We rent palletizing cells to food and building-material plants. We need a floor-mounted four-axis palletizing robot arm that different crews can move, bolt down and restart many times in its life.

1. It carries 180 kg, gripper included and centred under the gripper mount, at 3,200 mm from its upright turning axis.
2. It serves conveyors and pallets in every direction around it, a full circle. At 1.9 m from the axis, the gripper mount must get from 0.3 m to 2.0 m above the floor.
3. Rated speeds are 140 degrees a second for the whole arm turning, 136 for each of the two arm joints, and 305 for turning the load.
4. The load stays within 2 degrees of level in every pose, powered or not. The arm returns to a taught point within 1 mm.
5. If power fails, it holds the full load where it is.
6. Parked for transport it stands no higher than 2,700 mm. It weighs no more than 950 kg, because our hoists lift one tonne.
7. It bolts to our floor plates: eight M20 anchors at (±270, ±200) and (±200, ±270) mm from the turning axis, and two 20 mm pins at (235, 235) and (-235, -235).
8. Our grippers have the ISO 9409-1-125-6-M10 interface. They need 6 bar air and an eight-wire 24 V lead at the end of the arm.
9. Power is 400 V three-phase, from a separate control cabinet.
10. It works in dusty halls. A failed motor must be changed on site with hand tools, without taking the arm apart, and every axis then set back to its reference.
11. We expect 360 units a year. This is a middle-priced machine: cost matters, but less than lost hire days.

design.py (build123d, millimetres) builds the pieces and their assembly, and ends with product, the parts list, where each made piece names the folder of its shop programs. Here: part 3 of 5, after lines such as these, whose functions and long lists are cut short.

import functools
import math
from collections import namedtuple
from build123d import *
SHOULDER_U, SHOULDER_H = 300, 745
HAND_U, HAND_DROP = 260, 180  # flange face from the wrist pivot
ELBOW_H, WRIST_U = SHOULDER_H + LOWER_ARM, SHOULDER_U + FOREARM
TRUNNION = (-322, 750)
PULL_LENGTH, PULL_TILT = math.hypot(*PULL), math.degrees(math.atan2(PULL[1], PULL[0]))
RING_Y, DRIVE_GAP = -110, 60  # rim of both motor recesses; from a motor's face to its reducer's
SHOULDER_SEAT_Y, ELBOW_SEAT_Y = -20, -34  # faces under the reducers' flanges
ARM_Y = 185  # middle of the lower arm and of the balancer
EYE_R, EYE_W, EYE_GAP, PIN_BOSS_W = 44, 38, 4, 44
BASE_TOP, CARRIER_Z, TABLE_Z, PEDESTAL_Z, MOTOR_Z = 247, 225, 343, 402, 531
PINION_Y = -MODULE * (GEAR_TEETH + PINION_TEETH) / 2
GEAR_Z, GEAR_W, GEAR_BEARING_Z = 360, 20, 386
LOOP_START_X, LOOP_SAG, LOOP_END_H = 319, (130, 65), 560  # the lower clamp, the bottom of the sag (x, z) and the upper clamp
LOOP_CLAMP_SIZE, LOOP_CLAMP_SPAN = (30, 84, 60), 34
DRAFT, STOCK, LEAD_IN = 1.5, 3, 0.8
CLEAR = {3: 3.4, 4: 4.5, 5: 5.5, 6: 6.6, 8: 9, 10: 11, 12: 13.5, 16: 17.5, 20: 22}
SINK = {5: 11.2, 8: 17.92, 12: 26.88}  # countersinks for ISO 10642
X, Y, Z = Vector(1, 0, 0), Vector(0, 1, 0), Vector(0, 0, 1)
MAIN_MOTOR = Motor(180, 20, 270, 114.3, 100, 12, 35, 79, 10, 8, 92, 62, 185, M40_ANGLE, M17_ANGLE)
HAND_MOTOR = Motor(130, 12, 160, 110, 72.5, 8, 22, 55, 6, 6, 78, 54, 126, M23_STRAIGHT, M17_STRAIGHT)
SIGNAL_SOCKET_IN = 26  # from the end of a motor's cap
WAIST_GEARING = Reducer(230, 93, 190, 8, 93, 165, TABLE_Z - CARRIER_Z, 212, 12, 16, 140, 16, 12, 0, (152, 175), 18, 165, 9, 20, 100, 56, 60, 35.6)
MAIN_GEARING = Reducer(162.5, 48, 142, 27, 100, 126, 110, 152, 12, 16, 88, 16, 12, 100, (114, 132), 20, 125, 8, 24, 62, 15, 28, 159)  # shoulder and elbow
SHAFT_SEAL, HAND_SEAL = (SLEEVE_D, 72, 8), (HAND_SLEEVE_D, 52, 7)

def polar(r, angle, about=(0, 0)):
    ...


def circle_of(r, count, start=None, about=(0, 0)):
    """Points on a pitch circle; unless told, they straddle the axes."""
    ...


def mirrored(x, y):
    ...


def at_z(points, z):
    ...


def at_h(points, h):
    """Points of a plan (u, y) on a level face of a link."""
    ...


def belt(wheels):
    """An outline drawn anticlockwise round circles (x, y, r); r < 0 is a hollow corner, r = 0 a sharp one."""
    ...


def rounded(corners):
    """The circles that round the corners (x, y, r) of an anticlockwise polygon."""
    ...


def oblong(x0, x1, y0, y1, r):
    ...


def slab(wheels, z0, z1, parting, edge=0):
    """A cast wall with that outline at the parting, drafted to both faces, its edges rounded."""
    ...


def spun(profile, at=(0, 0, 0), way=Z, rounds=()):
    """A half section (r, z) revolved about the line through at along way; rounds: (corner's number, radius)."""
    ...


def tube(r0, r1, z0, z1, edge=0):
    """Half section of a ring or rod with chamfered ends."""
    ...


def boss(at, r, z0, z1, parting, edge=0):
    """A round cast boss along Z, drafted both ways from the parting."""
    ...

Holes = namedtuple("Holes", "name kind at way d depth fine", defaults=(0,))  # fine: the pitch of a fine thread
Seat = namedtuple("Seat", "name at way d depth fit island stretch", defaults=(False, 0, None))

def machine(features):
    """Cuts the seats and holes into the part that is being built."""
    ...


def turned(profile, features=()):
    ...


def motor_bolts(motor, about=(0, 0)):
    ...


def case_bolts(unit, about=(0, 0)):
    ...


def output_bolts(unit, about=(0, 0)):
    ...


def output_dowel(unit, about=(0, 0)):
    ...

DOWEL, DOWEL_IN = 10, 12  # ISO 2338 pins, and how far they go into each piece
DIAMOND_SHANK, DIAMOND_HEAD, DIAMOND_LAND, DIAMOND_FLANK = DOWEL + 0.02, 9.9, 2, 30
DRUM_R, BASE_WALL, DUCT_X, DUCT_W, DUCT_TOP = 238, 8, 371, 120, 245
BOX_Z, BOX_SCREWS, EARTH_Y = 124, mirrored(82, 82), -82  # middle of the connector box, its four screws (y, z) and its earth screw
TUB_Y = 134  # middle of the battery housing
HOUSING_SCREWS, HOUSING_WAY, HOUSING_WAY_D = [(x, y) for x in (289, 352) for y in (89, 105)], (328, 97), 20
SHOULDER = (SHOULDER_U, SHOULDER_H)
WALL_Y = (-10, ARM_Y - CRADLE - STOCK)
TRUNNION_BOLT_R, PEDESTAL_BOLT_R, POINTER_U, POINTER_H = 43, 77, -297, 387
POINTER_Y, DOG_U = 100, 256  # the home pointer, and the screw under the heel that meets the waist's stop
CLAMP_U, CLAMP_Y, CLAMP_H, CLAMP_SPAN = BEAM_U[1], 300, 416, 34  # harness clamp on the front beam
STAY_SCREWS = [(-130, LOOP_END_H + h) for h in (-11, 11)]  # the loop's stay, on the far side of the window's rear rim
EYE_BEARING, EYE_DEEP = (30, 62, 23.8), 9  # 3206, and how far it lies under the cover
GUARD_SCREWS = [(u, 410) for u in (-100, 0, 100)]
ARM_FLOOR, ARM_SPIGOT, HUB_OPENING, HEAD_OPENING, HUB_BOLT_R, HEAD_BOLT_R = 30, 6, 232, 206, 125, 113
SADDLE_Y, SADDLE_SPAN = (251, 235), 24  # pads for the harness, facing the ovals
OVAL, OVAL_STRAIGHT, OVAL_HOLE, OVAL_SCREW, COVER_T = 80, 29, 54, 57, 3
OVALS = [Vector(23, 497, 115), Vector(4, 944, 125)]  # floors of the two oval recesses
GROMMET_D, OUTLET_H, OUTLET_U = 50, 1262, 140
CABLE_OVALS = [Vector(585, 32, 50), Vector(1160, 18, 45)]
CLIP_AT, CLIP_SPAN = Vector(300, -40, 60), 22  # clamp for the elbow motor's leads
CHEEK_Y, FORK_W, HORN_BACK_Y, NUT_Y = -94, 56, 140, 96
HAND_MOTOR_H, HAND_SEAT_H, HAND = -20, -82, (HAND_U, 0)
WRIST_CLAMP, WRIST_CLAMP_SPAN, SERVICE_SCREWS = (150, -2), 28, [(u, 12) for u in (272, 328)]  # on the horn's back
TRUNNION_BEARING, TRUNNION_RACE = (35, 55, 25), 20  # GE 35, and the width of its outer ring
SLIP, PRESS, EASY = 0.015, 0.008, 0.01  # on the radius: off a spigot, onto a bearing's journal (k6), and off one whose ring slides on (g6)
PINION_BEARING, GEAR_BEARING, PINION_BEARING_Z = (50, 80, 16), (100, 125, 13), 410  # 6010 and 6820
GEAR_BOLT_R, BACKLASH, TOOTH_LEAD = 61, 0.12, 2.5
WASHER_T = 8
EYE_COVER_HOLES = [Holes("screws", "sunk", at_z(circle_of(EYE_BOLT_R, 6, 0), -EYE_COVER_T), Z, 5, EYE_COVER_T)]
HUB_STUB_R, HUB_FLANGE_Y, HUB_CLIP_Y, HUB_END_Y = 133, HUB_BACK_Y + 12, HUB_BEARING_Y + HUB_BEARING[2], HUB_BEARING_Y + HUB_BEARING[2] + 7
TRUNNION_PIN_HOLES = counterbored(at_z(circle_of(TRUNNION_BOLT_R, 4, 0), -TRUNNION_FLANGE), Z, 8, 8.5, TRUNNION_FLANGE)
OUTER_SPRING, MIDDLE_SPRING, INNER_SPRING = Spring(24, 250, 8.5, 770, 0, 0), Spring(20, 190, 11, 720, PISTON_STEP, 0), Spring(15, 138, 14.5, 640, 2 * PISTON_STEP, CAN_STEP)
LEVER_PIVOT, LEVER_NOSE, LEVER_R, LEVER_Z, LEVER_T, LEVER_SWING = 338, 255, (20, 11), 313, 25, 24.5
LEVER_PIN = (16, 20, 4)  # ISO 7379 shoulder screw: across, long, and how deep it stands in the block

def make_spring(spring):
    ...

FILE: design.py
def make_inner_spring():
    return make_spring(INNER_SPRING)


# ================================================================ sheet pieces: outline as circles of a belt (one circle: a disc), holes (x, y, d), windows as belts
Flat = namedtuple("Flat", "outline holes thickness windows", defaults=((),))
OVAL_OUTLINE, OVAL_SCREWS = [(x, 0, OVAL / 2) for x in (-OVAL_STRAIGHT, OVAL_STRAIGHT)], [(x, 0, CLEAR[5]) for x in (-OVAL_SCREW, OVAL_SCREW)]
OVAL_COVER = Flat(OVAL_OUTLINE, OVAL_SCREWS, COVER_T)
CABLE_COVER = Flat(OVAL_OUTLINE, [*OVAL_SCREWS, (0, 0, GROMMET_D)], COVER_T)
CLAMP_RING = Flat([(0, 0, MAIN_GEARING.out_bolt_r + 13)], [(0, 0, 2 * MAIN_GEARING.out_bolt_r - 26), *((*p, CLEAR[16]) for p in output_bolts(MAIN_GEARING))], 4)  # keeps the screws' heads out of the aluminium
HARNESS_GUARD = Flat(rounded([(-128, 398, 6), (128, 398, 6), (128, 492, 10), (40, 492, 20), (-50, 612, 20), (-128, 612, 30)]), [(*p, CLEAR[6]) for p in GUARD_SCREWS], 2)
BOX_HALF, BOX_DEEP, BOX_WALL, BOX_FLOOR, BOX_WAY, LID_SCREW = 114, 100, 6, 6, 84, 106
BOX_OUTLINE, LID_SCREWS = oblong(-BOX_HALF, BOX_HALF, -BOX_HALF, BOX_HALF, 10), [*mirrored(LID_SCREW, LID_SCREW), *circle_of(LID_SCREW, 4, 0)]
BOX_LID = Flat(BOX_OUTLINE, [(*p, CLEAR[5]) for p in LID_SCREWS], 2)
BOX_GASKET, GASKET_SQUEEZED = Flat(BOX_OUTLINE, BOX_LID.holes, 3, [oblong(-99, 99, -99, 99, 12)]), 2
SERVICE_HALF, SERVICE_H, SERVICE_TALL, SERVICE_OUT, SERVICE_T = 42, -20, 44, 56, 3  # the bracket of the tool's sockets, behind the horn
SERVICE_U, SERVICE_PORTS, SERVICE_PORT_Z, UNION_D = sum(u for u, _ in SERVICE_SCREWS) / 2, (-20, 20), 34, 16

SERVICE_HOLES = [(u - SERVICE_U, h - SERVICE_H, CLEAR[6]) for u, h in SERVICE_SCREWS]
STAY_U, STAY_WEB_U, STAY_HALF, STAY_T = (-140, 44), -112, 20, 4  # the stay of the loop's upper clamp: its ends, and the rear face of its web
STAY_SEAT_Y = -LOOP_CLAMP_SIZE[2] / 2
STAY_HOLES = [
    Holes("screws", "through", at_z(STAY_SCREWS, WALL_Y[1]), Z, CLEAR[6], STAY_T),
    Holes("clamp screws", "tapped through", at_z([(u, LOOP_END_H) for u in (-LOOP_CLAMP_SPAN, LOOP_CLAMP_SPAN)], STAY_SEAT_Y), -Z, 6, STAY_T),
]


def make_flat(flat):
    with BuildPart() as sheet:
        with BuildSketch():
            if len(flat.outline) > 1:
                add(belt(flat.outline))
            else:
                Circle(flat.outline[0][2])
            for x, y, d in flat.holes:
                with Locations((x, y)):
                    Circle(d / 2, mode=Mode.SUBTRACT)
            for window in flat.windows:
                add(belt(window), mode=Mode.SUBTRACT)
        extrude(amount=flat.thickness)
    return sheet.part


def make_oval_cover():
    return make_flat(OVAL_COVER)


def make_cable_cover():
    return make_flat(CABLE_COVER)


def make_clamp_ring():
    return make_flat(CLAMP_RING)


def make_harness_guard():
    return make_flat(HARNESS_GUARD)


def make_box_lid():
    return make_flat(BOX_LID)


def make_box_gasket():
    return make_flat(BOX_GASKET)


def make_service_bracket():
    """An angle; its leg on z = 0 lies on the horn, and the other one, on y = 0, carries the sockets."""
    t = SERVICE_T
    with BuildPart() as angle:
        with BuildSketch(Plane.YZ) as section:
            Polygon((0, 0), (SERVICE_TALL, 0), (SERVICE_TALL, t), (t, t), (t, SERVICE_OUT), (0, SERVICE_OUT), align=None)
            for corner, r in (((t, t), t), ((0, 0), 2 * t)):
                fillet(section.vertices().sort_by_distance(corner)[0], r)
        extrude(amount=SERVICE_HALF, both=True)
        machine([Holes("screws", "through", at_z([p[:2] for p in SERVICE_HOLES], 0), Z, CLEAR[6], t), Holes("sockets", "through", at_h([(x, SERVICE_PORT_Z) for x in SERVICE_PORTS], 0), Y, UNION_D + 0.5, t)])
    return angle.part


def make_loop_stay():
    """A cranked strap, origin as the turntable's; it reaches through the wall's window, and holds the clamp on the waist axis."""
    (rear, front), web, foot, seat, t = STAY_U, STAY_WEB_U, WALL_Y[1], STAY_SEAT_Y, STAY_T
    with BuildPart() as stay:
        with BuildSketch(Plane.XZ.offset(-LOOP_END_H)) as section:
            Polygon((rear, foot), (web, foot), (web, seat - t), (front, seat - t), (front, seat), (web + t, seat), (web + t, foot + t), (rear, foot + t), align=None)
            for corner, r in (((web, foot), t), ((web + t, foot + t), 2 * t), ((web + t, seat), t), ((web, seat - t), 2 * t)):
                fillet(section.vertices().sort_by_distance(corner)[0], r)
        extrude(amount=STAY_HALF, both=True)
        machine(STAY_HOLES)
    return stay.part


# ================================================================ connector box (on the base's rear face; X down, Z rearward, sockets in the far wall at +Y
SOCKET_WALL = 13
POWER_AT, POWER_WINDOW, POWER_SCREWS = (-36, 64), (112, 35), mirrored(65, 17.5)  # bulkhead housing size 24B, EN 175301-801
SIGNAL_AT, SIGNAL_WAY, SIGNAL_SCREWS = (70, 54), 52, mirrored(24.6, 24.6)  # MIL-DTL-5015 shell size 36
AIR_AT = (POWER_AT[0], 24)
POWER_OUTLINE = oblong(-POWER_WINDOW[0] / 2, POWER_WINDOW[0] / 2, -POWER_WINDOW[1] / 2, POWER_WINDOW[1] / 2, 6)
WALL_CUT = SOCKET_WALL + 7


def on_wall(about, points=((0, 0),)):
    return [Vector(about[0] + x, BOX_HALF, about[1] + z) for x, z in points]


BOX_FEATURES = [
    Holes("lid screws", "tapped", at_z(LID_SCREWS, BOX_DEEP), -Z, 5, 10),
    Seat("entry", [Z * 0], Z, BOX_WAY, BOX_FLOOR),
    Holes("floor screws", "through", at_z([*BOX_SCREWS, (0, EARTH_Y)], 0), Z, CLEAR[6], BOX_FLOOR),
    Seat("power socket", on_wall(POWER_AT), -Y, POWER_WINDOW[1] - 1, WALL_CUT, stretch=X * (POWER_WINDOW[0] - POWER_WINDOW[1]) / 2),
    Holes("power socket screws", "tapped", on_wall(POWER_AT, POWER_SCREWS), -Y, 4, 9),
    Seat("signal socket", on_wall(SIGNAL_AT), -Y, SIGNAL_WAY, WALL_CUT),
    Holes("signal socket screws", "tapped", on_wall(SIGNAL_AT, SIGNAL_SCREWS), -Y, 5, 9),
    Holes("air inlet", "tapped through", on_wall(AIR_AT), -Y, UNION_D, WALL_CUT, 1.5),
]


def box_body():
    """With stock on its rim and on the sockets' wall."""
    return slab(oblong(-BOX_HALF, BOX_HALF, -BOX_HALF, BOX_HALF + STOCK + 1, 10), 0, BOX_DEEP + STOCK, BOX_DEEP + STOCK, 2)


@functools.cache
def box_room():
    """With the print of its core."""
    top, inner = BOX_DEEP + 30, BOX_HALF - BOX_WALL
    with BuildPart() as room:
        add(slab(oblong(-inner, inner, -inner, BOX_HALF - SOCKET_WALL, 10), BOX_FLOOR, top, top, 3))
        add([boss(at, 11, 0, top + 1, 0) for at in LID_SCREWS], mode=Mode.SUBTRACT)
    return room.part


def make_connector_box():
    with BuildPart() as box:
        add(box_body())
        add(box_room(), mode=Mode.SUBTRACT)
        Box(3 * BOX_HALF, 2 * BOX_HALF, 2 * BOX_DEEP, mode=Mode.INTERSECT)
        extrude(Plane(on_wall(POWER_AT)[0], x_dir=X, z_dir=-Y) * belt(POWER_OUTLINE), WALL_CUT, dir=-Y, mode=Mode.SUBTRACT)
        machine(BOX_FEATURES)
    return box.part


# ================================================================ battery housing and board (as the base
TUB_X, TUB_HALF, TUB_TOP, TUB_WALL, LID_T = (276, 430), 56, 335, 3, 3
TUB_POSTS = [(x, y) for x in (TUB_X[0] + 30, TUB_X[1] - 8) for y in (TUB_Y + 8 - TUB_HALF, TUB_Y + TUB_HALF - 8)]
BOARD, BOARD_AT, BOARD_SCREWS = (76, 56, 1.6), (382, TUB_Y + 8, DUCT_TOP + 14), mirrored(33, 23)
CELL_PLUG, SWITCH_PLUG, LEAD_PLUG = (-22, -12), (-22, 12), (20, 0)
CELL_D, CELL_L, CELL_AT = 26, 50, (318, TUB_Y - 12, DUCT_TOP + TUB_WALL + 15)
TUB_LID = Flat(oblong(*TUB_X, TUB_Y - TUB_HALF, TUB_Y + TUB_HALF, 8), [(-POINTER_U, POINTER_Y, 12), *((*p, CLEAR[4]) for p in TUB_POSTS)], LID_T)
BATTERY_BOARD = Flat(oblong(-BOARD[0] / 2, BOARD[0] / 2, -BOARD[1] / 2, BOARD[1] / 2, 3), [(*p, 3.2) for p in BOARD_SCREWS], BOARD[2])


def make_battery_lid():
    return make_flat(TUB_LID)


def make_battery_board():
    return make_flat(BATTERY_BOARD)


def make_battery_housing():
    floor = DUCT_TOP + TUB_WALL
    with BuildPart() as tub:
        extrude(Pos(0, 0, DUCT_TOP) * belt(TUB_LID.outline), TUB_TOP - DUCT_TOP, dir=Z)
        for x in (380, 396, 412):  # ribs
            extrude(Pos(0, 0, DUCT_TOP) * belt(oblong(x - 3, x + 3, TUB_Y - TUB_HALF - 3, TUB_Y + TUB_HALF + 3, 2)), TUB_TOP - DUCT_TOP, dir=Z)
        extrude(Pos(0, 0, floor) * belt([(x, y, r - TUB_WALL) for x, y, r in TUB_LID.outline]), TUB_TOP, dir=Z, mode=Mode.SUBTRACT)
        board_posts = [(BOARD_AT[0] + x, BOARD_AT[1] + y) for x, y in BOARD_SCREWS]
        for posts, r, top, pilot in ((TUB_POSTS, 6, TUB_TOP, 3.2), (board_posts, 4, BOARD_AT[2], 2.3)):
            add([spun(tube(0, r, floor, top), (*p, 0)) for p in posts])
            add([spun(tube(0, pilot / 2, top - 11, top), (*p, 0)) for p in posts], mode=Mode.SUBTRACT)
        with Locations((CELL_AT[0], CELL_AT[1] + CELL_L / 2, floor)):  # clip for the cell
            Box(CELL_D + 4, CELL_L - 14, 19, align=(Align.CENTER, Align.CENTER, Align.MIN))
        add(spun(tube(0, CELL_D / 2, 0, CELL_L), CELL_AT, Y), mode=Mode.SUBTRACT)
        machine([Holes("screws", "through", at_z(HOUSING_SCREWS, floor), -Z, CLEAR[5], TUB_WALL), Holes("cable way", "through", at_z([HOUSING_WAY], floor), -Z, HOUSING_WAY_D, TUB_WALL)])
    return tub.part


# ================================================================ bought motors (flange face at z = 0, shaft along +Z, sockets toward -Y
Station = namedtuple("Station", "bore rotor journal race width front rear")
FLUTES = (-0.18, -0.06, 0.06, 0.18)  # along each side, in widths of the frame


def inside_of(m):
    width = round(m.shaft * 0.55)
    return Station(m.square / 2 - 10, round(m.square * 0.28), m.shaft / 2 + 2.5, m.shaft + 5, width, -4 - width, -round(m.length * 0.68))


def socket_profile(p, root):
    r = p.thread / 2
    return [(0, root), (r + 4, root), (r + 4, 5, 1), (r, 5), (r, p.socket, 0.8), (0, p.socket)]


def power_socket(m):
    return Vector(0, -m.square / 2, -m.socket_z)


def make_motor_housing(m):
    s, half, notch = inside_of(m), m.square / 2, round(m.square * 0.21)
    with BuildPart() as housing:
        with BuildSketch():
            Rectangle(m.square, m.square)
            Circle(m.bolt_r + m.bolt * 1.4, mode=Mode.INTERSECT)
            with Locations(*motor_bolts(m)):
                Circle(CLEAR[m.bolt] / 2, mode=Mode.SUBTRACT)
        extrude(amount=-m.flange)
        with BuildSketch(Plane.XY.offset(-m.flange)) as frame:
            Rectangle(m.square, m.square)
            chamfer(frame.vertices(), notch)
            with Locations(*motor_bolts(m)):
                Circle(m.bolt + 1, mode=Mode.SUBTRACT)
        extrude(amount=m.flange - m.length)
        chamfer(housing.faces().sort_by(Axis.Z)[0].edges(), 2)
        with Locations((0, 0, s.rear - s.width)):  # seam of the brake's housing
            Box(m.square + 2, m.square + 2, 1.5, mode=Mode.SUBTRACT)
            Cylinder(half - 4, 1.5)
        with Locations((0, 0, -m.flange - 8)), PolarLocations(half, 4), Locations(*((0, f * m.square) for f in FLUTES)):
            Box(4, 5, m.socket_z - m.flange - 36, align=(Align.CENTER, Align.CENTER, Align.MAX), mode=Mode.SUBTRACT)
        add(spun(tube(0, m.spigot / 2 - SLIP, -1, 4, 0.8)))
        add(spun(socket_profile(m.power, -5), power_socket(m), -Y))
        way, shoulder = s.journal + 1, s.race - 4
        add(spun([(0, 5), (way, 5), (way, -3), (shoulder, -3), (shoulder, -4), (s.race, -4), (s.race, s.front - 3), (s.bore, s.front - 3), (s.bore, s.rear), (s.race, s.rear), (s.race, s.rear - s.width), (shoulder, s.rear - s.width),
                  (shoulder, s.rear - s.width - 4), (s.bore - 4, s.rear - s.width - 4), (s.bore - 4, 6 - m.length), (7, 6 - m.length), (7, -m.length - 1), (0, -m.length - 1)]), mode=Mode.SUBTRACT)
    return housing.part


def make_motor_rotor(m):
    s = inside_of(m)
    r, collar, disc = s.journal - 0.02, s.journal + 4, s.rear - s.width - 16
    with BuildPart() as rotor:
        add(spun([(0, -m.length - 32), (5, -m.length - 32), (5, 10 - m.length), (r - 3, 10 - m.length), (r - 3, disc - 3), (s.rotor + 6, disc - 3), (s.rotor + 6, disc + 3), (r, disc + 3), (r, s.rear + 0.02), (collar, s.rear + 0.02), (collar, s.rear + 20), (s.rotor, s.rear + 20),
                  (s.rotor, s.front - 22), (collar, s.front - 22), (collar, s.front - 0.02), (r, s.front - 0.02), (r, 3), (m.shaft / 2, 3), (m.shaft / 2, m.shaft_l, 1), (0, m.shaft_l)]))
        extrude(Plane.YZ * belt([(0, z, m.key / 2 - 0.01) for z in (12 + m.key / 2, m.shaft_l - 7 - m.key / 2)]), m.shaft / 2 + 0.27 * m.key, dir=X)
        add(spun(tube(0, m.end_tap / 2, m.shaft_l - 22, m.shaft_l)), mode=Mode.SUBTRACT)
    return rotor.part


def make_motor_stator(m):
    s = inside_of(m)
    front, rear, bore, coil = s.front - 22, s.rear + 20, s.rotor + 0.8, s.rotor + 3
    return turned([(bore, rear), (coil, rear), (coil, rear - 16, 4), (s.bore - 6, rear - 16, 4), (s.bore - 6, rear), (s.bore, rear), (s.bore, front), (s.bore - 6, front), (s.bore - 6, front + 16, 4), (coil, front + 16, 4), (coil, front), (bore, front)])


def make_motor_bearing(m):
    s = inside_of(m)
    return turned(tube(s.journal, s.race, 0, s.width, 1))


def make_motor_brake(m):
    s = inside_of(m)
    disc, bore, rim = s.rear - s.width - 16, s.journal + 3, s.bore - 4
    return turned([(bore, 6 - m.length), (rim, 6 - m.length), (rim, disc + 10), (bore, disc + 10), (bore, disc + 3.2), (s.rotor + 8, disc + 3.2), (s.rotor + 8, disc - 3.2), (bore, disc - 3.2)])


def make_motor_encoder(m):
    return turned([(5.05, -m.length), (24, -m.length), (24, -m.length - 38, 2), (0, -m.length - 38), (0, -m.length - 33), (5.05, -m.length - 33)])


def encoder_socket(m):
    return Vector(0, -max(m.cap / 2, m.square / 2 - 30), SIGNAL_SOCKET_IN - m.length - m.cap_l)


def make_motor_cap(m):
    r, end = m.cap / 2, -m.length - m.cap_l
    with BuildPart() as hood:
        add(spun([(r - 3, -m.length), (r + 5, -m.length), (r + 5, -m.length - 5, 1), (r, -m.length - 5), (r, end, 5), (r - 16, end), (r - 17, end + 2), (0, end + 2), (0, end + 6), (r - 3, end + 6)]))
        add(spun(socket_profile(m.signal, r - 2.5 + encoder_socket(m).Y), encoder_socket(m), -Y))
    return hood.part


def nut_start(p):
    return round(0.5 * p.socket)


def make_plug(p):
    """A keyed plug on its socket's axis Z; the lead of an angle plug leaves along +X."""
    r, nut_end, gland = p.body / 2, p.socket + round(0.2 * p.nut), 0.4 * p.body
    back = [(r, p.reach + r, r / 3), (0, p.reach + r)] if p.tail else [(r, p.reach - 14), (gland, p.reach - 12), (gland, p.reach, 1), (0, p.reach)]
    with BuildPart() as plug:
        add(spun([(p.thread / 2, nut_start(p)), (p.nut / 2, nut_start(p), 1), (p.nut / 2, nut_end, 0.5), (r, nut_end), *back, (0, p.socket), (p.thread / 2, p.socket)]))
        if p.tail:
            add(spun([(0, 0), (0.85 * r, 0), (0.85 * r, p.tail - 12), (0.7 * r, p.tail), (0, p.tail)], Z * p.reach, X))
    return plug.part


# ================================================================ bought cycloidal reducers (insides
Stack = namedtuple("Stack", "front discs flange chamber planets seal")
THROW, WAIST_COUNTERBORE = 1.5, 13


def stack_of(u):
    front = 2 - u.spigot
    flange = front + u.width + 2 * u.disc + 3
    return Stack(front, front + u.width + 1, flange, flange + 4, round(0.75 * u.width), u.case - 2 - round(u.width / 2))


def posts_of(u):
    return circle_of((u.hollow + u.pins) / 2, 3, 60), (u.pins - u.hollow) / 4


def seal_r(u):
    return max(u.race[1] + 3, u.out_r + 7)


def make_reducer_case(u):
    s, race = stack_of(u), u.race[1]
    body = [(u.rim, u.flange, 1)] if u.flange == u.case else [(u.rim, u.flange, 1), (u.pilot, u.flange), (u.pilot, u.case, 1)]
    groove = [(u.pilot - SLIP, -6.5), (u.pilot - 1.6, -6.5), (u.pilot - 1.6, -3.5), (u.pilot - SLIP, -3.5)]
    with BuildPart() as case:
        add(spun([(race, -u.spigot), (u.pilot - SLIP, -u.spigot, 1), *groove, (u.pilot - SLIP, 0), (u.rim, 0, 1), *body, (seal_r(u), u.case), (seal_r(u), s.seal), (race, s.seal), (race, s.flange), (u.pins, s.flange), (u.pins, s.discs - 1), (race, s.discs - 1)]))
        add([spun(tube(0, u.pin / 2, s.discs, s.flange - 1), (*p, 0)) for p in circle_of(u.pins + 0.3, 40)])
        machine([Holes("screws", "through", at_z(case_bolts(u), 0), Z, min(CLEAR[u.bolt], u.bolt + 1), u.flange)])
        if u.flange == u.case:  # the waist's case is fluted between its sunk screws
            machine([Seat("counterbores", at_z(case_bolts(u), u.case), -Z, 20, WAIST_COUNTERBORE), Seat("flutes", at_z(circle_of(u.rim + 8, u.bolts, 0), 10), Z, 58, u.case - 38)])
    return case.part


def make_reducer_carrier(u):
    s, r, lip, (posts, post_r) = stack_of(u), u.race[0] - 0.03, u.race[0] + 4, posts_of(u)
    centre = [(u.centre / 2, u.out, 0.8), (u.centre / 2, u.out - 8), (u.hollow, u.out - 8)] if u.centre else [(u.hollow, u.out)]
    back = s.flange + u.width + 0.03
    with BuildPart() as carrier:
        add(spun([(u.hollow, -u.spigot), (lip, -u.spigot), (lip, s.front - 0.03), (r, s.front - 0.03), (r, s.discs - 1), (u.hollow, s.discs - 1)]))
        add(spun([(u.hollow, s.flange), (r, s.flange), (r, back), (lip, back), (lip, back + 1), (u.out_r - SLIP, back + 1), (u.out_r - SLIP, u.out, 1), *centre]))
        add([spun(tube(0, post_r, s.discs - 1, s.flange), (*p, 0)) for p in posts])
        for p in circle_of(u.crank_r, 3, 0):
            add([spun(tube(0, u.width * 0.7, s.front, s.chamber), (*p, 0)), spun(tube(0, u.crank_r - u.sun + 2, s.chamber - 1, s.chamber + s.planets + 1), (*p, 0))], mode=Mode.SUBTRACT)
        machine([Seat("threads", at_z(output_bolts(u), u.out), -Z, u.out_bolt, output_thread(u)), Seat("dowel", at_z(output_dowel(u), u.out), -Z, DOWEL, DOWEL_IN + 1)])
    return carrier.part


def output_thread(u):
    return round(1.8 * u.out_bolt)


def make_reducer_disc(u):
    posts, post_r = posts_of(u)
    with BuildPart() as disc:
        with BuildSketch():
            Circle(u.pins - u.pin / 2 - THROW)
            Circle(u.hollow + THROW, mode=Mode.SUBTRACT)
            with Locations(*posts):
                Circle(post_r + THROW + 1, mode=Mode.SUBTRACT)
            with Locations(*circle_of(u.crank_r, 3, 0)):
                Circle(u.width, mode=Mode.SUBTRACT)
        extrude(amount=u.disc)
    return disc.part


def make_reducer_crank(u):
    s = stack_of(u)
    with BuildPart() as crank:
        add(spun(tube(0, u.width * 0.7, s.front, s.chamber)))
        for k, throw in enumerate((THROW, -THROW)):
            add(spun(tube(0, u.width, 0, u.disc), (throw, 0, s.discs + k * (u.disc + 1))))
        add(spun(tube(0, u.crank_r - u.sun - 0.3, s.chamber, s.chamber + s.planets, 0.8)))
    return crank.part


def make_main_bearing(u):
    return turned(tube(*u.race, 0, u.width, 1))


def input_end(u):
    return stack_of(u).chamber + stack_of(u).planets


def make_input_gear(u, m, hub, gap):
    """gap: from the motor's face to the case's."""
    mouth, floor, end = 8 - gap, m.shaft_l - gap, input_end(u)
    with BuildPart() as gear:
        add(spun([(m.shaft / 2 + SLIP, mouth, 1), (hub / 2, mouth, 1.5), (hub / 2, floor + 9, 2), (u.sun - 2, floor + 9), (u.sun - 2, stack_of(u).chamber), (u.sun, stack_of(u).chamber), (u.sun, end, 0.8), (CLEAR[m.end_tap] / 2, end), (CLEAR[m.end_tap] / 2, floor), (m.shaft / 2 + SLIP, floor)]))
        with Locations((0, 0, mouth)):
            Box(m.shaft / 2 + 0.33 * m.key, m.key, floor - mouth - 3, align=(Align.MIN, Align.CENTER, Align.MIN), mode=Mode.SUBTRACT)
    return gear.part


def make_waist_input():
    u, top, seat = WAIST_GEARING, TABLE_Z - GEAR_BEARING_Z - GEAR_BEARING[2], TABLE_Z - GEAR_Z
    with BuildPart() as shaft:
        add(spun([(43, top), (50 + PRESS, top, 1), (50 + PRESS, seat), (70, seat, 0.5), (70, seat + 8), (50, seat + 8), (50, stack_of(u).chamber), (u.sun, stack_of(u).chamber), (u.sun, input_end(u)), (49.98, input_end(u)), (49.98, input_end(u) + 16, 1), (43, input_end(u) + 16)]))
        machine([Holes("gear screws", "through", at_z(circle_of(GEAR_BOLT_R, 8), seat), Z, 6, 8)])
    return shaft.part


def make_output_seal(u):
    return make_lip_seal((2 * u.out_r, 2 * seal_r(u), round(u.width / 2)), (seal_r(u) - u.out_r) / 8, 0)


def make_o_ring(r, cord, z):
    with BuildPart() as ring:
        with Locations((0, 0, z)):
            Torus(r, cord / 2)
    return ring.part


# ================================================================ other bought parts
HEADS = {4: (7, 3), 5: (8.5, 4), 6: (10, 5), 8: (13, 6), 10: (16, 8), 12: (18, 10), 16: (24, 14), 20: (30, 17)}  # ISO 4762: head and key
SMALL_KEYS, BUTTONS = {2.9: 2, 3.9: 2.5, 4: 2.5, 5: 3, 6: 4, 8: 5, 10: 5, 12: 8}, {2.9: (5.6, 2.4), 3.9: (7.5, 3.1), 4: (7.6, 2.2), 5: (9.5, 2.75), 6: (10.5, 3.3), 8: (14, 4.4)}
SOCKET_FLANGE, SOCKET_BACK, POWER_MODULES = 4, 26, [14.7 * (k - 2.5) for k in range(6)]
LARGE_PINS, SMALL_PINS = [(-8, 8)] * 4 + [(-8,)], [(3.5, 10.5), (-10.5, -3.5, 3.5, 10.5)]  # rows in the power socket's modules; the fifth has both sizes
SIGNAL_PINS = ((21, 21), (15, 15), (9, 9), (3, 3))  # insert 36-10: radius and count of each ring
LEADS = {"power": 16, "hand power": 10, "encoder": 8, "air": 10, "tool": 8, "signal": 6}
LOOM_R, SADDLE_R, SADDLE_FOOT = 13, 25, 4
LEAD_SQUEEZE = 0.2  # clamps, saddles and grommets take it off each lead's radius
CLAMP_SIZE, CLIP_SIZE, WRIST_CLAMP_SIZE = (30, 88, 60), (20, 60, 22), (20, 72, 44)
SADDLE_HOLES = Holes("screws", "through", [Vector(SADDLE_FOOT - SADDLE_R - 1, 0, z) for z in (-SADDLE_SPAN, SADDLE_SPAN)], -X, CLEAR[6], SADDLE_FOOT)
LOOM = {lead: polar(LOOM_R, a) for lead, a in ((("elbow", "power"), 90), (("elbow", "encoder"), 160), (("hand", "hand power"), 215), (("hand", "tool"), 270), (("hand", "air"), 325), (("hand", "encoder"), 20))}  # places of the leads in the bundle
HAND_LOOM = {lead: at for lead, at in LOOM.items() if lead[0] == "hand"}
CLIP_LOOM = {("elbow", "power"): (0, 6), ("elbow", "encoder"): (0, -9)}
WAIST_LOOM = {  # the three thick leads lie in the middle, and the thin ones in their valleys
    ("shoulder", "power"): polar(10, 30), ("waist", "power"): polar(10, 150), ("elbow", "power"): polar(10, 270),
    ("shoulder", "encoder"): polar(19, 75), ("waist", "encoder"): polar(19, 105), ("elbow", "encoder"): polar(20, 202), ("hand", "hand power"): polar(21, 233),
    ("hand", "tool"): polar(21, 300), ("hand", "air"): polar(17, 330), ("hand", "encoder"): polar(21, 0),
}
BASE_LOOM = {**WAIST_LOOM, ("board", "signal"): polar(30, 30)}


def make_diamond_pin():
    """A round shank, and a head that is relieved toward +X and -X."""
    r, head, flank = DIAMOND_SHANK / 2, DIAMOND_HEAD / 2, math.tan(math.radians(DIAMOND_FLANK))
    waist = DIAMOND_LAND / 2 + math.sqrt(head**2 - (DIAMOND_LAND / 2) ** 2) * flank
    with BuildPart() as diamond:
        add(spun([(0, 0), (r, 0, 1), (r, DOWEL_IN), (head, DOWEL_IN), (head, 2 * DOWEL_IN, 1), (0, 2 * DOWEL_IN)]))
        with BuildSketch(Plane.XY.offset(DOWEL_IN)) as relief:
            Circle(DOWEL)
            Polygon((waist, 0), (0, waist / flank), (-waist, 0), (0, -waist / flank), align=None, mode=Mode.SUBTRACT)
        extrude(relief.sketch, DOWEL_IN, mode=Mode.SUBTRACT)
    return diamond.part


def make_screw(standard, d, length):
    tip = [(0, -length), (d / 2, -length, d / 10)]
    if standard == "ISO4762":
        profile, top, key = [*tip, (d / 2, 0), (HEADS[d][0] / 2, 0), (HEADS[d][0] / 2, d, d / 10), (0, d)], d, HEADS[d][1]
    elif standard == "ISO10642":
        profile, top, key = [*tip, (d / 2, (d - SINK[d]) / 2), (SINK[d] / 2, 0), (0, 0)], 0, SMALL_KEYS[d]
    elif standard == "ISO4026":
        profile, top, key = [*tip, (d / 2, 0), (0, 0)], 0, d / 2
    else:
        (head, top), key = BUTTONS[d], SMALL_KEYS[d]
        profile = [*tip, (d / 2, 0), (head / 2, 0), (head / 2, top * 0.2), (head * 0.4, top * 0.65), (head * 0.24, top), (0, top)]
    with BuildPart() as screw:
        add(spun(profile))
        with BuildSketch(Plane.XY.offset(top)):
            RegularPolygon(key / 2, 6, major_radius=False)
        extrude(amount=-0.4 * d, mode=Mode.SUBTRACT)
    return screw.part


def make_ring(size, inner, tapered=False):
    r0, r1, w = size[0] / 2, size[1] / 2, size[2]
    race = lambda f, z: (r0 + (r1 - r0) * f + (0 if inner else 0.05), z * w)
    if tapered:
        track = [race(0.35, 0), race(0.35, 0.08), race(0.78, 0.08), race(0.55, 0.92), race(0.35, 0.92), race(0.35, 1)] if inner else [race(0.8, 0), race(0.78, 0.08), race(0.55, 0.92), race(0.65, 1)]
    else:
        track = [race(0.3, 0), race(0.3, 0.12), race(0.65, 0.2), race(0.8, 0.5), race(0.65, 0.8), race(0.3, 0.88), race(0.3, 1)] if inner else [race(0.7, 0), race(0.65, 0.2), race(0.8, 0.5), race(0.65, 0.8), race(0.7, 1)]
    r = r0 if inner else r1
    return turned([(r, 0, 0.8), *track, (r, w, 0.8)])


def make_lip_seal(size, squeeze=0.3, oversize=0.25):
    r0, r1, w = size[0] / 2, (size[1] + oversize) / 2, size[2]
    return turned([(r0 + 1.5, 0), (r1, 0, 0.6), (r1, w, 0.6), (r1 - 1.8, w), (r1 - 1.8, 2), (r0 + 3, 2), (r0 + 3, w - 1), (r0 + 1, w - 1), (r0 - squeeze, w - 2.5), (r0 + 1.5, 2)])


def make_ball_ring(inner):
    """One ring of a trunnion's spherical plain bearing, about its middle."""
    bore, outside, width = TRUNNION_BEARING
    with BuildPart() as ring:
        add(spun(tube(bore / 2, outside / 2, -width / 2, width / 2, 0.6) if inner else tube(bore / 2, outside / 2, -TRUNNION_RACE / 2, TRUNNION_RACE / 2, 0.6)))
        Sphere(23.5 if inner else 23.53, mode=Mode.INTERSECT if inner else Mode.SUBTRACT)
    return ring.part


def make_bush(bore, outside, length):
    return turned(tube(bore / 2, outside / 2 + 0.025, 0, length, 0.8))


def make_circlip(clip):
    with BuildPart() as ring:
        add(spun(tube(*sorted((clip.groove / 2, clip.lip / 2)), 0, clip.thickness)))
        Box(clip.groove + clip.lip, 6, 10, align=(Align.MIN, Align.CENTER, Align.CENTER), mode=Mode.SUBTRACT)
    return ring.part


def make_buffer(b):
    return turned([(0, -b.stud_l), (b.stud / 2, -b.stud_l, 1), (b.stud / 2, 0), (b.d / 2, 0, 0.5), (b.d / 2, b.height, 3), (0, b.height)])


def make_shoulder_screw():
    d, length, _ = LEVER_PIN
    with BuildPart() as screw:
        add(spun([(0, -18), (6, -18, 1), (6, 0), (d / 2 - 2 * SLIP, 0, 0.3), (d / 2 - 2 * SLIP, length), (12, length), (12, length + 11, 1), (0, length + 11)]))
        with BuildSketch(Plane.XY.offset(length + 11)):
            RegularPolygon(4, 6, major_radius=False)
        extrude(amount=-6, mode=Mode.SUBTRACT)
    return screw.part


def make_lock_nut():
    with BuildPart() as nut:
        add(spun([(20, 0), (25, 0), (29, 2.5), (29, 9), (25, 9), (25, 14, 1.5), (20, 14)]))
        with PolarLocations(29, 4):
            Box(5, 6, 30, mode=Mode.SUBTRACT)
    return nut.part


def make_lifting_eye():
    with BuildPart() as eye:
        add(spun([(0, -17), (5, -17, 1), (5, 0), (12.5, 0), (12.5, 4), (8, 10), (0, 10)]))
        with Locations(Location((0, 0, 22.5), (90, 0, 0))):
            Torus(17.5, 5)
    return eye.part


def socket_flange(size, screws, d):
    """A socket's flange with its gasket, on the wall at z = 0."""
    with BuildPart() as flange:
        with BuildSketch():
            RectangleRounded(*size, 3)
            with Locations(*screws):
                Circle(CLEAR[d] / 2, mode=Mode.SUBTRACT)
        extrude(amount=SOCKET_FLANGE)
    return flange.part


def make_signal_socket():
    with BuildPart() as socket:
        add(socket_flange((63.5, 63.5), SIGNAL_SCREWS, 5))
        add(spun([(0, -SOCKET_BACK), (25, -SOCKET_BACK, 2), (25, 0), (28.6, 0), (28.6, 28, 1), (25.5, 28), (25.5, 12), (0, 12)]))
        add([spun(tube(0, 0.8, 12, 23), (*p, 0)) for r, count in SIGNAL_PINS for p in circle_of(r, count)])
    return socket.part


def make_power_socket():
    with BuildPart() as socket:
        add(socket_flange((140, 43), POWER_SCREWS, 4))
        for half, low, high, mode in (((60, 21.5), 0, 29, Mode.ADD), ((52, 17), -SOCKET_BACK, 0, Mode.ADD), ((55, 17.5), 10, 29, Mode.SUBTRACT)):
            extrude(Pos(0, 0, low) * belt(oblong(-half[0], half[0], -half[1], half[1], 6)), high - low, dir=Z, mode=mode)
        add([spun(tube(0, 3, 10, 26), (module, y, 0)) for module, rows in zip(POWER_MODULES, LARGE_PINS) for y in rows])
        add([spun(tube(0, 1.25, 10, 22), (module + x, y, 0)) for module, rows in zip(POWER_MODULES[4:], SMALL_PINS) for x in (-3.5, 3.5) for y in rows])
        add([spun(tube(0, 3.5, 20, 26), (x, 0, 20), way) for x in (-35, 35) for way in (Y, -Y)])  # pegs for the hood's levers
    return socket.part


def make_bulkhead(d, length, bore=0):
    """A threaded body with a hexagon on z = 0: an air union or a socket, or with no bore the home switch."""
    with BuildPart() as body:
        add(spun(tube(bore / 2, d / 2, -length, 10 if bore else 2, 0.6)))
        with BuildSketch():
            RegularPolygon(d / 2 + 2.5, 6, major_radius=False)
            Circle(d / 2 - 1, mode=Mode.SUBTRACT)
        extrude(amount=5 if bore else 2)
    return body.part


def make_thin_nut(d):
    with BuildPart() as nut:
        with BuildSketch():
            RegularPolygon(d * 0.75, 6, major_radius=False)
            Circle(d / 2, mode=Mode.SUBTRACT)
        extrude(amount=d / 2)
    return nut.part


def lead_holes(loom):
    return [spun(tube(0, LEADS[lead[1]] / 2 - LEAD_SQUEEZE, -40, 40), (*at, 0)) for lead, at in loom.items()]


def make_earth_terminal():
    """A ring terminal; its lead leaves along +X."""
    with BuildPart() as terminal:
        extrude(belt([(0, 0, 6), (16, 0, 3)]), 1, dir=Z)
        add(spun(tube(0, 3, 10, 20), (0, 0, 3.5), X))
        Cylinder(3.2, 4, mode=Mode.SUBTRACT)
    return terminal.part


def make_grommet(loom, d=GROMMET_D):
    with BuildPart() as grommet:
        add(spun([(0, -14), (d / 2 + 0.2, -14, 1), (d / 2 + 0.2, 0), (d / 2 + 4, 0), (d / 2 + 4, 4, 1.5), (0, 4)]))
        add(lead_holes(loom), mode=Mode.SUBTRACT)
    return grommet.part


def make_saddle():
    """A foot with a strap round the harness, which passes along Z; it is screwed down along -X."""
    with BuildPart() as saddle:
        with Locations((-SADDLE_R - 1, 0, 0)):
            Box(SADDLE_FOOT, 20, 2 * SADDLE_SPAN + 16, align=(Align.MIN, Align.CENTER, Align.CENTER))
        Cylinder(SADDLE_R, 16)
        add(lead_holes(LOOM), mode=Mode.SUBTRACT)
        machine([SADDLE_HOLES])
    return saddle.part


def make_clamp(size, span, loom):
    """A split block; the leads pass along Z, and it is screwed down along -X."""
    with BuildPart() as clamp:
        Box(size[2], size[1], size[0])
        chamfer(clamp.edges().filter_by(Axis.Z).group_by(Axis.X)[-1], 2)
        add(lead_holes(loom), mode=Mode.SUBTRACT)
        machine([Holes("screws", "through", [Vector(size[2] / 2, y, 0) for y in (-span, span)], -X, CLEAR[6], size[2])])
    return clamp.part


# ================================================================ where everything sits, in the order of assembly
PLACES, BODIES, JOINS = {}, {"base": []}, []
UP, DOWN, NEAR, FAR, REAR = Z, -Z, -Y, Y, X


def side(u, h, y=0):
    """The frame of a link or of a part on a cross axis."""
    return Plane((-u, y, h), x_dir=-X, z_dir=Y).location


def facing(at, way, x=None):
    return Plane(at, x_dir=x, z_dir=way).location


def point(frame, at=(0, 0, 0)):
    return (frame * Pos(at)).position


def heading(frame, way):
    return point(frame, way) - frame.position


def place(name, body, *frames):
    """Adds copies of a piece to a body, and gives their names."""
    there = PLACES.setdefault(name, [])
    names = [f"{name}-{len(there) + k + 1}" for k in range(len(frames))]
    there += frames
    BODIES.setdefault(body, []).extend(names)
    return names


def put(names, way=None, travel=0):
    return {"put": names, **({"from": [round(v, 6) for v in way], "travel": travel} if way else {})}


def fit(name, body, frame, way=None, travel=0, pressed_in=None):
    names = place(name, body, frame)
    if pressed_in:
        JOINS.append([names[0], pressed_in, "press"])
    return put(names, way, travel)


def group(name, steps, way, travel):
    return [{"group": name, "steps": steps}, put(["@" + name], way, travel)]


SCREW_NAMES = {"ISO4762": "Cap screw", "ISO10642": "Sunk screw", "ISO7380": "Button screw", "ISO4026": "Set screw", "TAPPING": "Tapping screw"}
CAP, SUNK, BUTTON, SET, TAPPING = SCREW_NAMES
SCREWS = {}


def screws(standard, d, length, body, frame, holes, grip=0, travel=None):
    """Screws in those holes of the piece at frame, their heads grip above the mouths."""
    size = f"{'' if standard == TAPPING else 'M'}{d}x{length}"
    name = f"{SCREW_NAMES[standard]} {size}"
    SCREWS[name] = (standard, d, length, size)
    return put(place(name, body, *(frame * facing(at - holes.way * grip, -holes.way) for at in holes.at)), heading(frame, -holes.way), travel or length + 40)


def feature(features, name, k=0):
    return [f for f in features if f.name == name][k]


def holes_at(points, way):
    return Holes("screws", "through", points, way, 0, 0)


def dowels(body, frame, holes, piece, kind="Dowel", x=None):
    names = place(kind, body, *(frame * facing(at + holes.way * DOWEL_IN, -holes.way, x) for at in holes.at))
    JOINS.extend([name, piece, "press"] for name in names)
    return put(names, heading(frame, -holes.way), 40)

def diamond_pin(body, frame, holes, piece):
    """It is pressed in with its relief toward the carrier's axis, so that its lands bear only along the bolt circle."""
    return dowels(body, frame, holes, piece, "Diamond pin", X)


def plugs(body, frame, holes, travel=60):
    return put(place("Grease plug", body, *(frame * facing(at, -holes.way) for at in holes.at)), heading(frame, -holes.way), travel)


def drain_plug(body, frame, holes):
    return put(place("Drain plug", body, frame * facing(holes.at[0] + holes.way, -holes.way)), heading(frame, -holes.way), 40)


def buffers(name, body, frame, studs):
    return [fit(name, body, frame * facing(stud.at[0], -stud.way), heading(frame, -stud.way), 30) for stud in studs]


def bearing(name, frame, inner, outer, shaft, housing):
    """inner and outer: the rings' bodies; shaft and housing: what each is pressed on, or None where it slides on."""
    rings = place(name + " inner ring", inner, frame) + place(name + " outer ring", outer, frame)
    JOINS.extend([ring, seat, "press"] for ring, seat in zip(rings, (shaft, housing)) if seat)
    return rings


def motor(kind, m, frame, body, rotor):
    s = inside_of(m)
    names = [n for part in ("housing", "stator", "brake", "encoder", "cap") for n in place(f"{kind} motor {part}", body, frame)]
    names += place(f"{kind} motor bearing", body, frame * Pos(0, 0, s.front), frame * Pos(0, 0, s.rear - s.width))
    return put(names + place(f"{kind} motor rotor", rotor, frame), heading(frame, -Z), m.shaft_l + 60)


def motor_screws(m, frame, body):
    return screws(CAP, m.bolt, {12: 35, 8: 25}[m.bolt], body, frame, holes_at(at_z(motor_bolts(m), 0), Z), m.flange, m.length + 40)


def reducer(axis, u, frame, case, carrier, rotor):
    s = stack_of(u)
    names = place(f"{axis} reducer case", case, frame) + place(f"{axis} reducer carrier", carrier, frame) + place(f"{axis} input gear", rotor, frame)
    names += place(f"{axis} main bearing", case, frame * Pos(0, 0, s.front), frame * Pos(0, 0, s.flange))
    names += place(f"{axis} cycloid disc", carrier, frame * Pos(THROW, 0, s.discs), frame * Pos(-THROW, 0, s.discs + u.disc + 1))
    names += place(f"{axis} crankshaft", carrier, *(frame * Pos(*p) for p in circle_of(u.crank_r, 3, 0)))
    return names + place(f"{axis} output seal", case, frame * Pos(0, 0, s.seal)) + place(f"{axis} O-ring", case, frame)


def coaxial_drive(axis, kind, u, m, frame, gap, housing, case, carrier, case_screw, input_screw):
    """Seal, reducer and motor on the two sides of a casting's web."""
    out, rotor, motor_frame = heading(frame, Z), axis.lower() + " rotor", frame * Pos(0, 0, -gap)
    seal = HAND_SEAL if kind == "Hand" else SHAFT_SEAL
    return [
        fit(f"{kind} shaft seal", case, frame * Pos(0, 0, -u.spigot - 3 - seal[2]), out, 150, housing),
        put(reducer(kind, u, frame, case, carrier, rotor), out, 250),
        screws(CAP, u.bolt, case_screw, case, frame, holes_at(at_z(case_bolts(u), 0), -Z), u.flange, 160),
        motor(kind, m, motor_frame, case, rotor),
        motor_screws(m, motor_frame, case),
        screws(CAP, m.end_tap, input_screw, rotor, frame, holes_at([Z * input_end(u)], -Z), travel=160),
    ]


def carrier_screws(frame):
    """The lower arm on a reducer's carrier, whose face lies at frame."""
    return [
        fit("Clamp ring", "lower arm", frame * Pos(0, 0, ARM_FLOOR), FAR, 200),
        screws(CAP, 16, 60, "lower arm", frame, holes_at(at_z(output_bolts(MAIN_GEARING), 0), -Z), ARM_FLOOR + CLAMP_RING.thickness, 230),
    ]


def rod_eye(name, u, h, y, eye_body, eye, pin_body):
    """Pin, bearing, washer and cover of an eye whose near face lies at y."""
    frame, pin = side(u, h, y), place("Eye pin", pin_body, side(u, h, y + EYE_W + EYE_GAP))
    return [
        *group(name, [put(pin), put(bearing("Eye bearing", frame * Pos(0, 0, EYE_DEEP), pin_body, eye_body, pin[0], eye), NEAR, 40)], NEAR, 90),
        fit("Eye washer", pin_body, frame * Pos(0, 0, EYE_DEEP - WASHER_T), NEAR, 40),
        screws(SUNK, 12, 80, pin_body, frame, holes_at([Z * (EYE_DEEP - WASHER_T)], Z)),
        fit("Eye cover", eye_body, frame, NEAR, 40),
        screws(SUNK, 5, 16, eye_body, frame, EYE_COVER_HOLES[0]),
    ]


def oval_covers(name, body, frame, floors, way, long):
    frames = [frame * facing(at, -way, long) for at in floors]
    return [put(place(name, body, *frames), heading(frame, -way), 40), *(screws(BUTTON, 5, 10, body, f, holes_at([Vector(x, y) for x, y, _ in OVAL_SCREWS], -Z), COVER_T) for f in frames)]


def trunnion(frame):
    return [fit("Trunnion pin", "turntable", frame, heading(frame, -Z), 110), screws(CAP, 8, 20, "turntable", frame, TRUNNION_PIN_HOLES[1])]


def socket_frames(m, frame, lead_way):
    """The power plug and the encoder plug of a motor; lead_way: where their leads go, in the motor's frame."""
    return [frame * facing(at, -Y, lead_way) for at in (power_socket(m), encoder_socket(m))]


def saddle(frame):
    return [fit("Harness saddle", "lower arm", frame, NEAR, 170), screws(CAP, 6, 16, "lower arm", frame, SADDLE_HOLES, travel=170)]


WORLD, TABLE, LOWER, UPPER, WRIST = Location(), side(0, 0), side(*SHOULDER), side(SHOULDER_U, ELBOW_H), side(WRIST_U, ELBOW_H)
CAN = side(*TRUNNION, ARM_Y) * Rot(0, 0, PULL_TILT)
ALONG_CAN, FORK = heading(CAN, X), CAN * Pos(PULL_LENGTH, 0, 0)
WAIST_UNIT, PEDESTAL_AT = facing(Z * TABLE_Z, -Z, X), Pos(0, PINION_Y, 0)
HAND_UNIT = WRIST * facing((HAND_U, HAND_SEAT_H, 0), -Y, -X)  # plugs on the far side, where the folded forearm misses them
MOTORS = {"waist": facing((0, PINION_Y, MOTOR_Z), -Z, -Y), "shoulder": LOWER * Pos(0, 0, SHOULDER_SEAT_Y - DRIVE_GAP), "elbow": UPPER * Pos(0, 0, ELBOW_SEAT_Y - DRIVE_GAP), "hand": HAND_UNIT * Pos(0, 0, HAND_SEAT_H - HAND_MOTOR_H)}
PLUGS = {axis: socket_frames(HAND_MOTOR if axis == "hand" else MAIN_MOTOR, frame, -X if axis == "waist" else Z) for axis, frame in MOTORS.items()}
MAIN_PLUGS, HAND_PLUGS = ("Main power plug", "Encoder plug"), ("Hand power plug", "Hand encoder plug")
BOX = facing((DUCT_X, 0, BOX_Z), X, -Z)
POWER_SOCKET, SIGNAL_SOCKET, INLET = (BOX * facing(on_wall(at)[0], Y, X) for at in (POWER_AT, SIGNAL_AT, AIR_AT))
ENTRY, EARTH = BOX * Pos(0, 0, BOX_FLOOR) * Rot(0, 0, 90), BOX * Pos(0, EARTH_Y, BOX_FLOOR) * Rot(0, 0, 150)
SERVICE = WRIST * Pos(SERVICE_U, SERVICE_H, HORN_BACK_Y)
TOOL_SOCKET, OUTLET = (SERVICE * facing((x, 0, SERVICE_PORT_Z), -Y, X) for x in SERVICE_PORTS)
HAND_CLAMP = WRIST * facing((*WRIST_CLAMP, HORN_BACK_Y + WRIST_CLAMP_SIZE[2] / 2), X, Z)
SADDLES = [LOWER * facing((at.X, at.Y, y - SADDLE_R - 1), Y, -Z) for at, y in zip(OVALS, SADDLE_Y)]
LEVER = Pos(LEVER_PIVOT, 0, LEVER_Z)
CLAMP = TABLE * facing((CLAMP_U, CLAMP_H + CLAMP_SIZE[2] / 2, CLAMP_Y), X, Y)
LOOP_START, LOOP_END = facing((LOOP_START_X, 0, BOX_Z), -X, -Z), facing(Z * LOOP_END_H, Z, Y)
HUB_GROMMET, ARM_GROMMET = LOWER * facing(Z * HUB_END_Y, Z, Y), LOWER * facing((OUTLET_U - 4, OUTLET_H, ARM_Y), X, Y)
FOREARM_GROMMETS = [UPPER * facing(at + Z * COVER_T, Z, Y) for at in CABLE_OVALS]
CLIP = UPPER * facing(CLIP_AT + Z * CLIP_SIZE[2] / 2, -X, Z)


def along_can(x):
    return CAN * facing(X * x, X, Y)
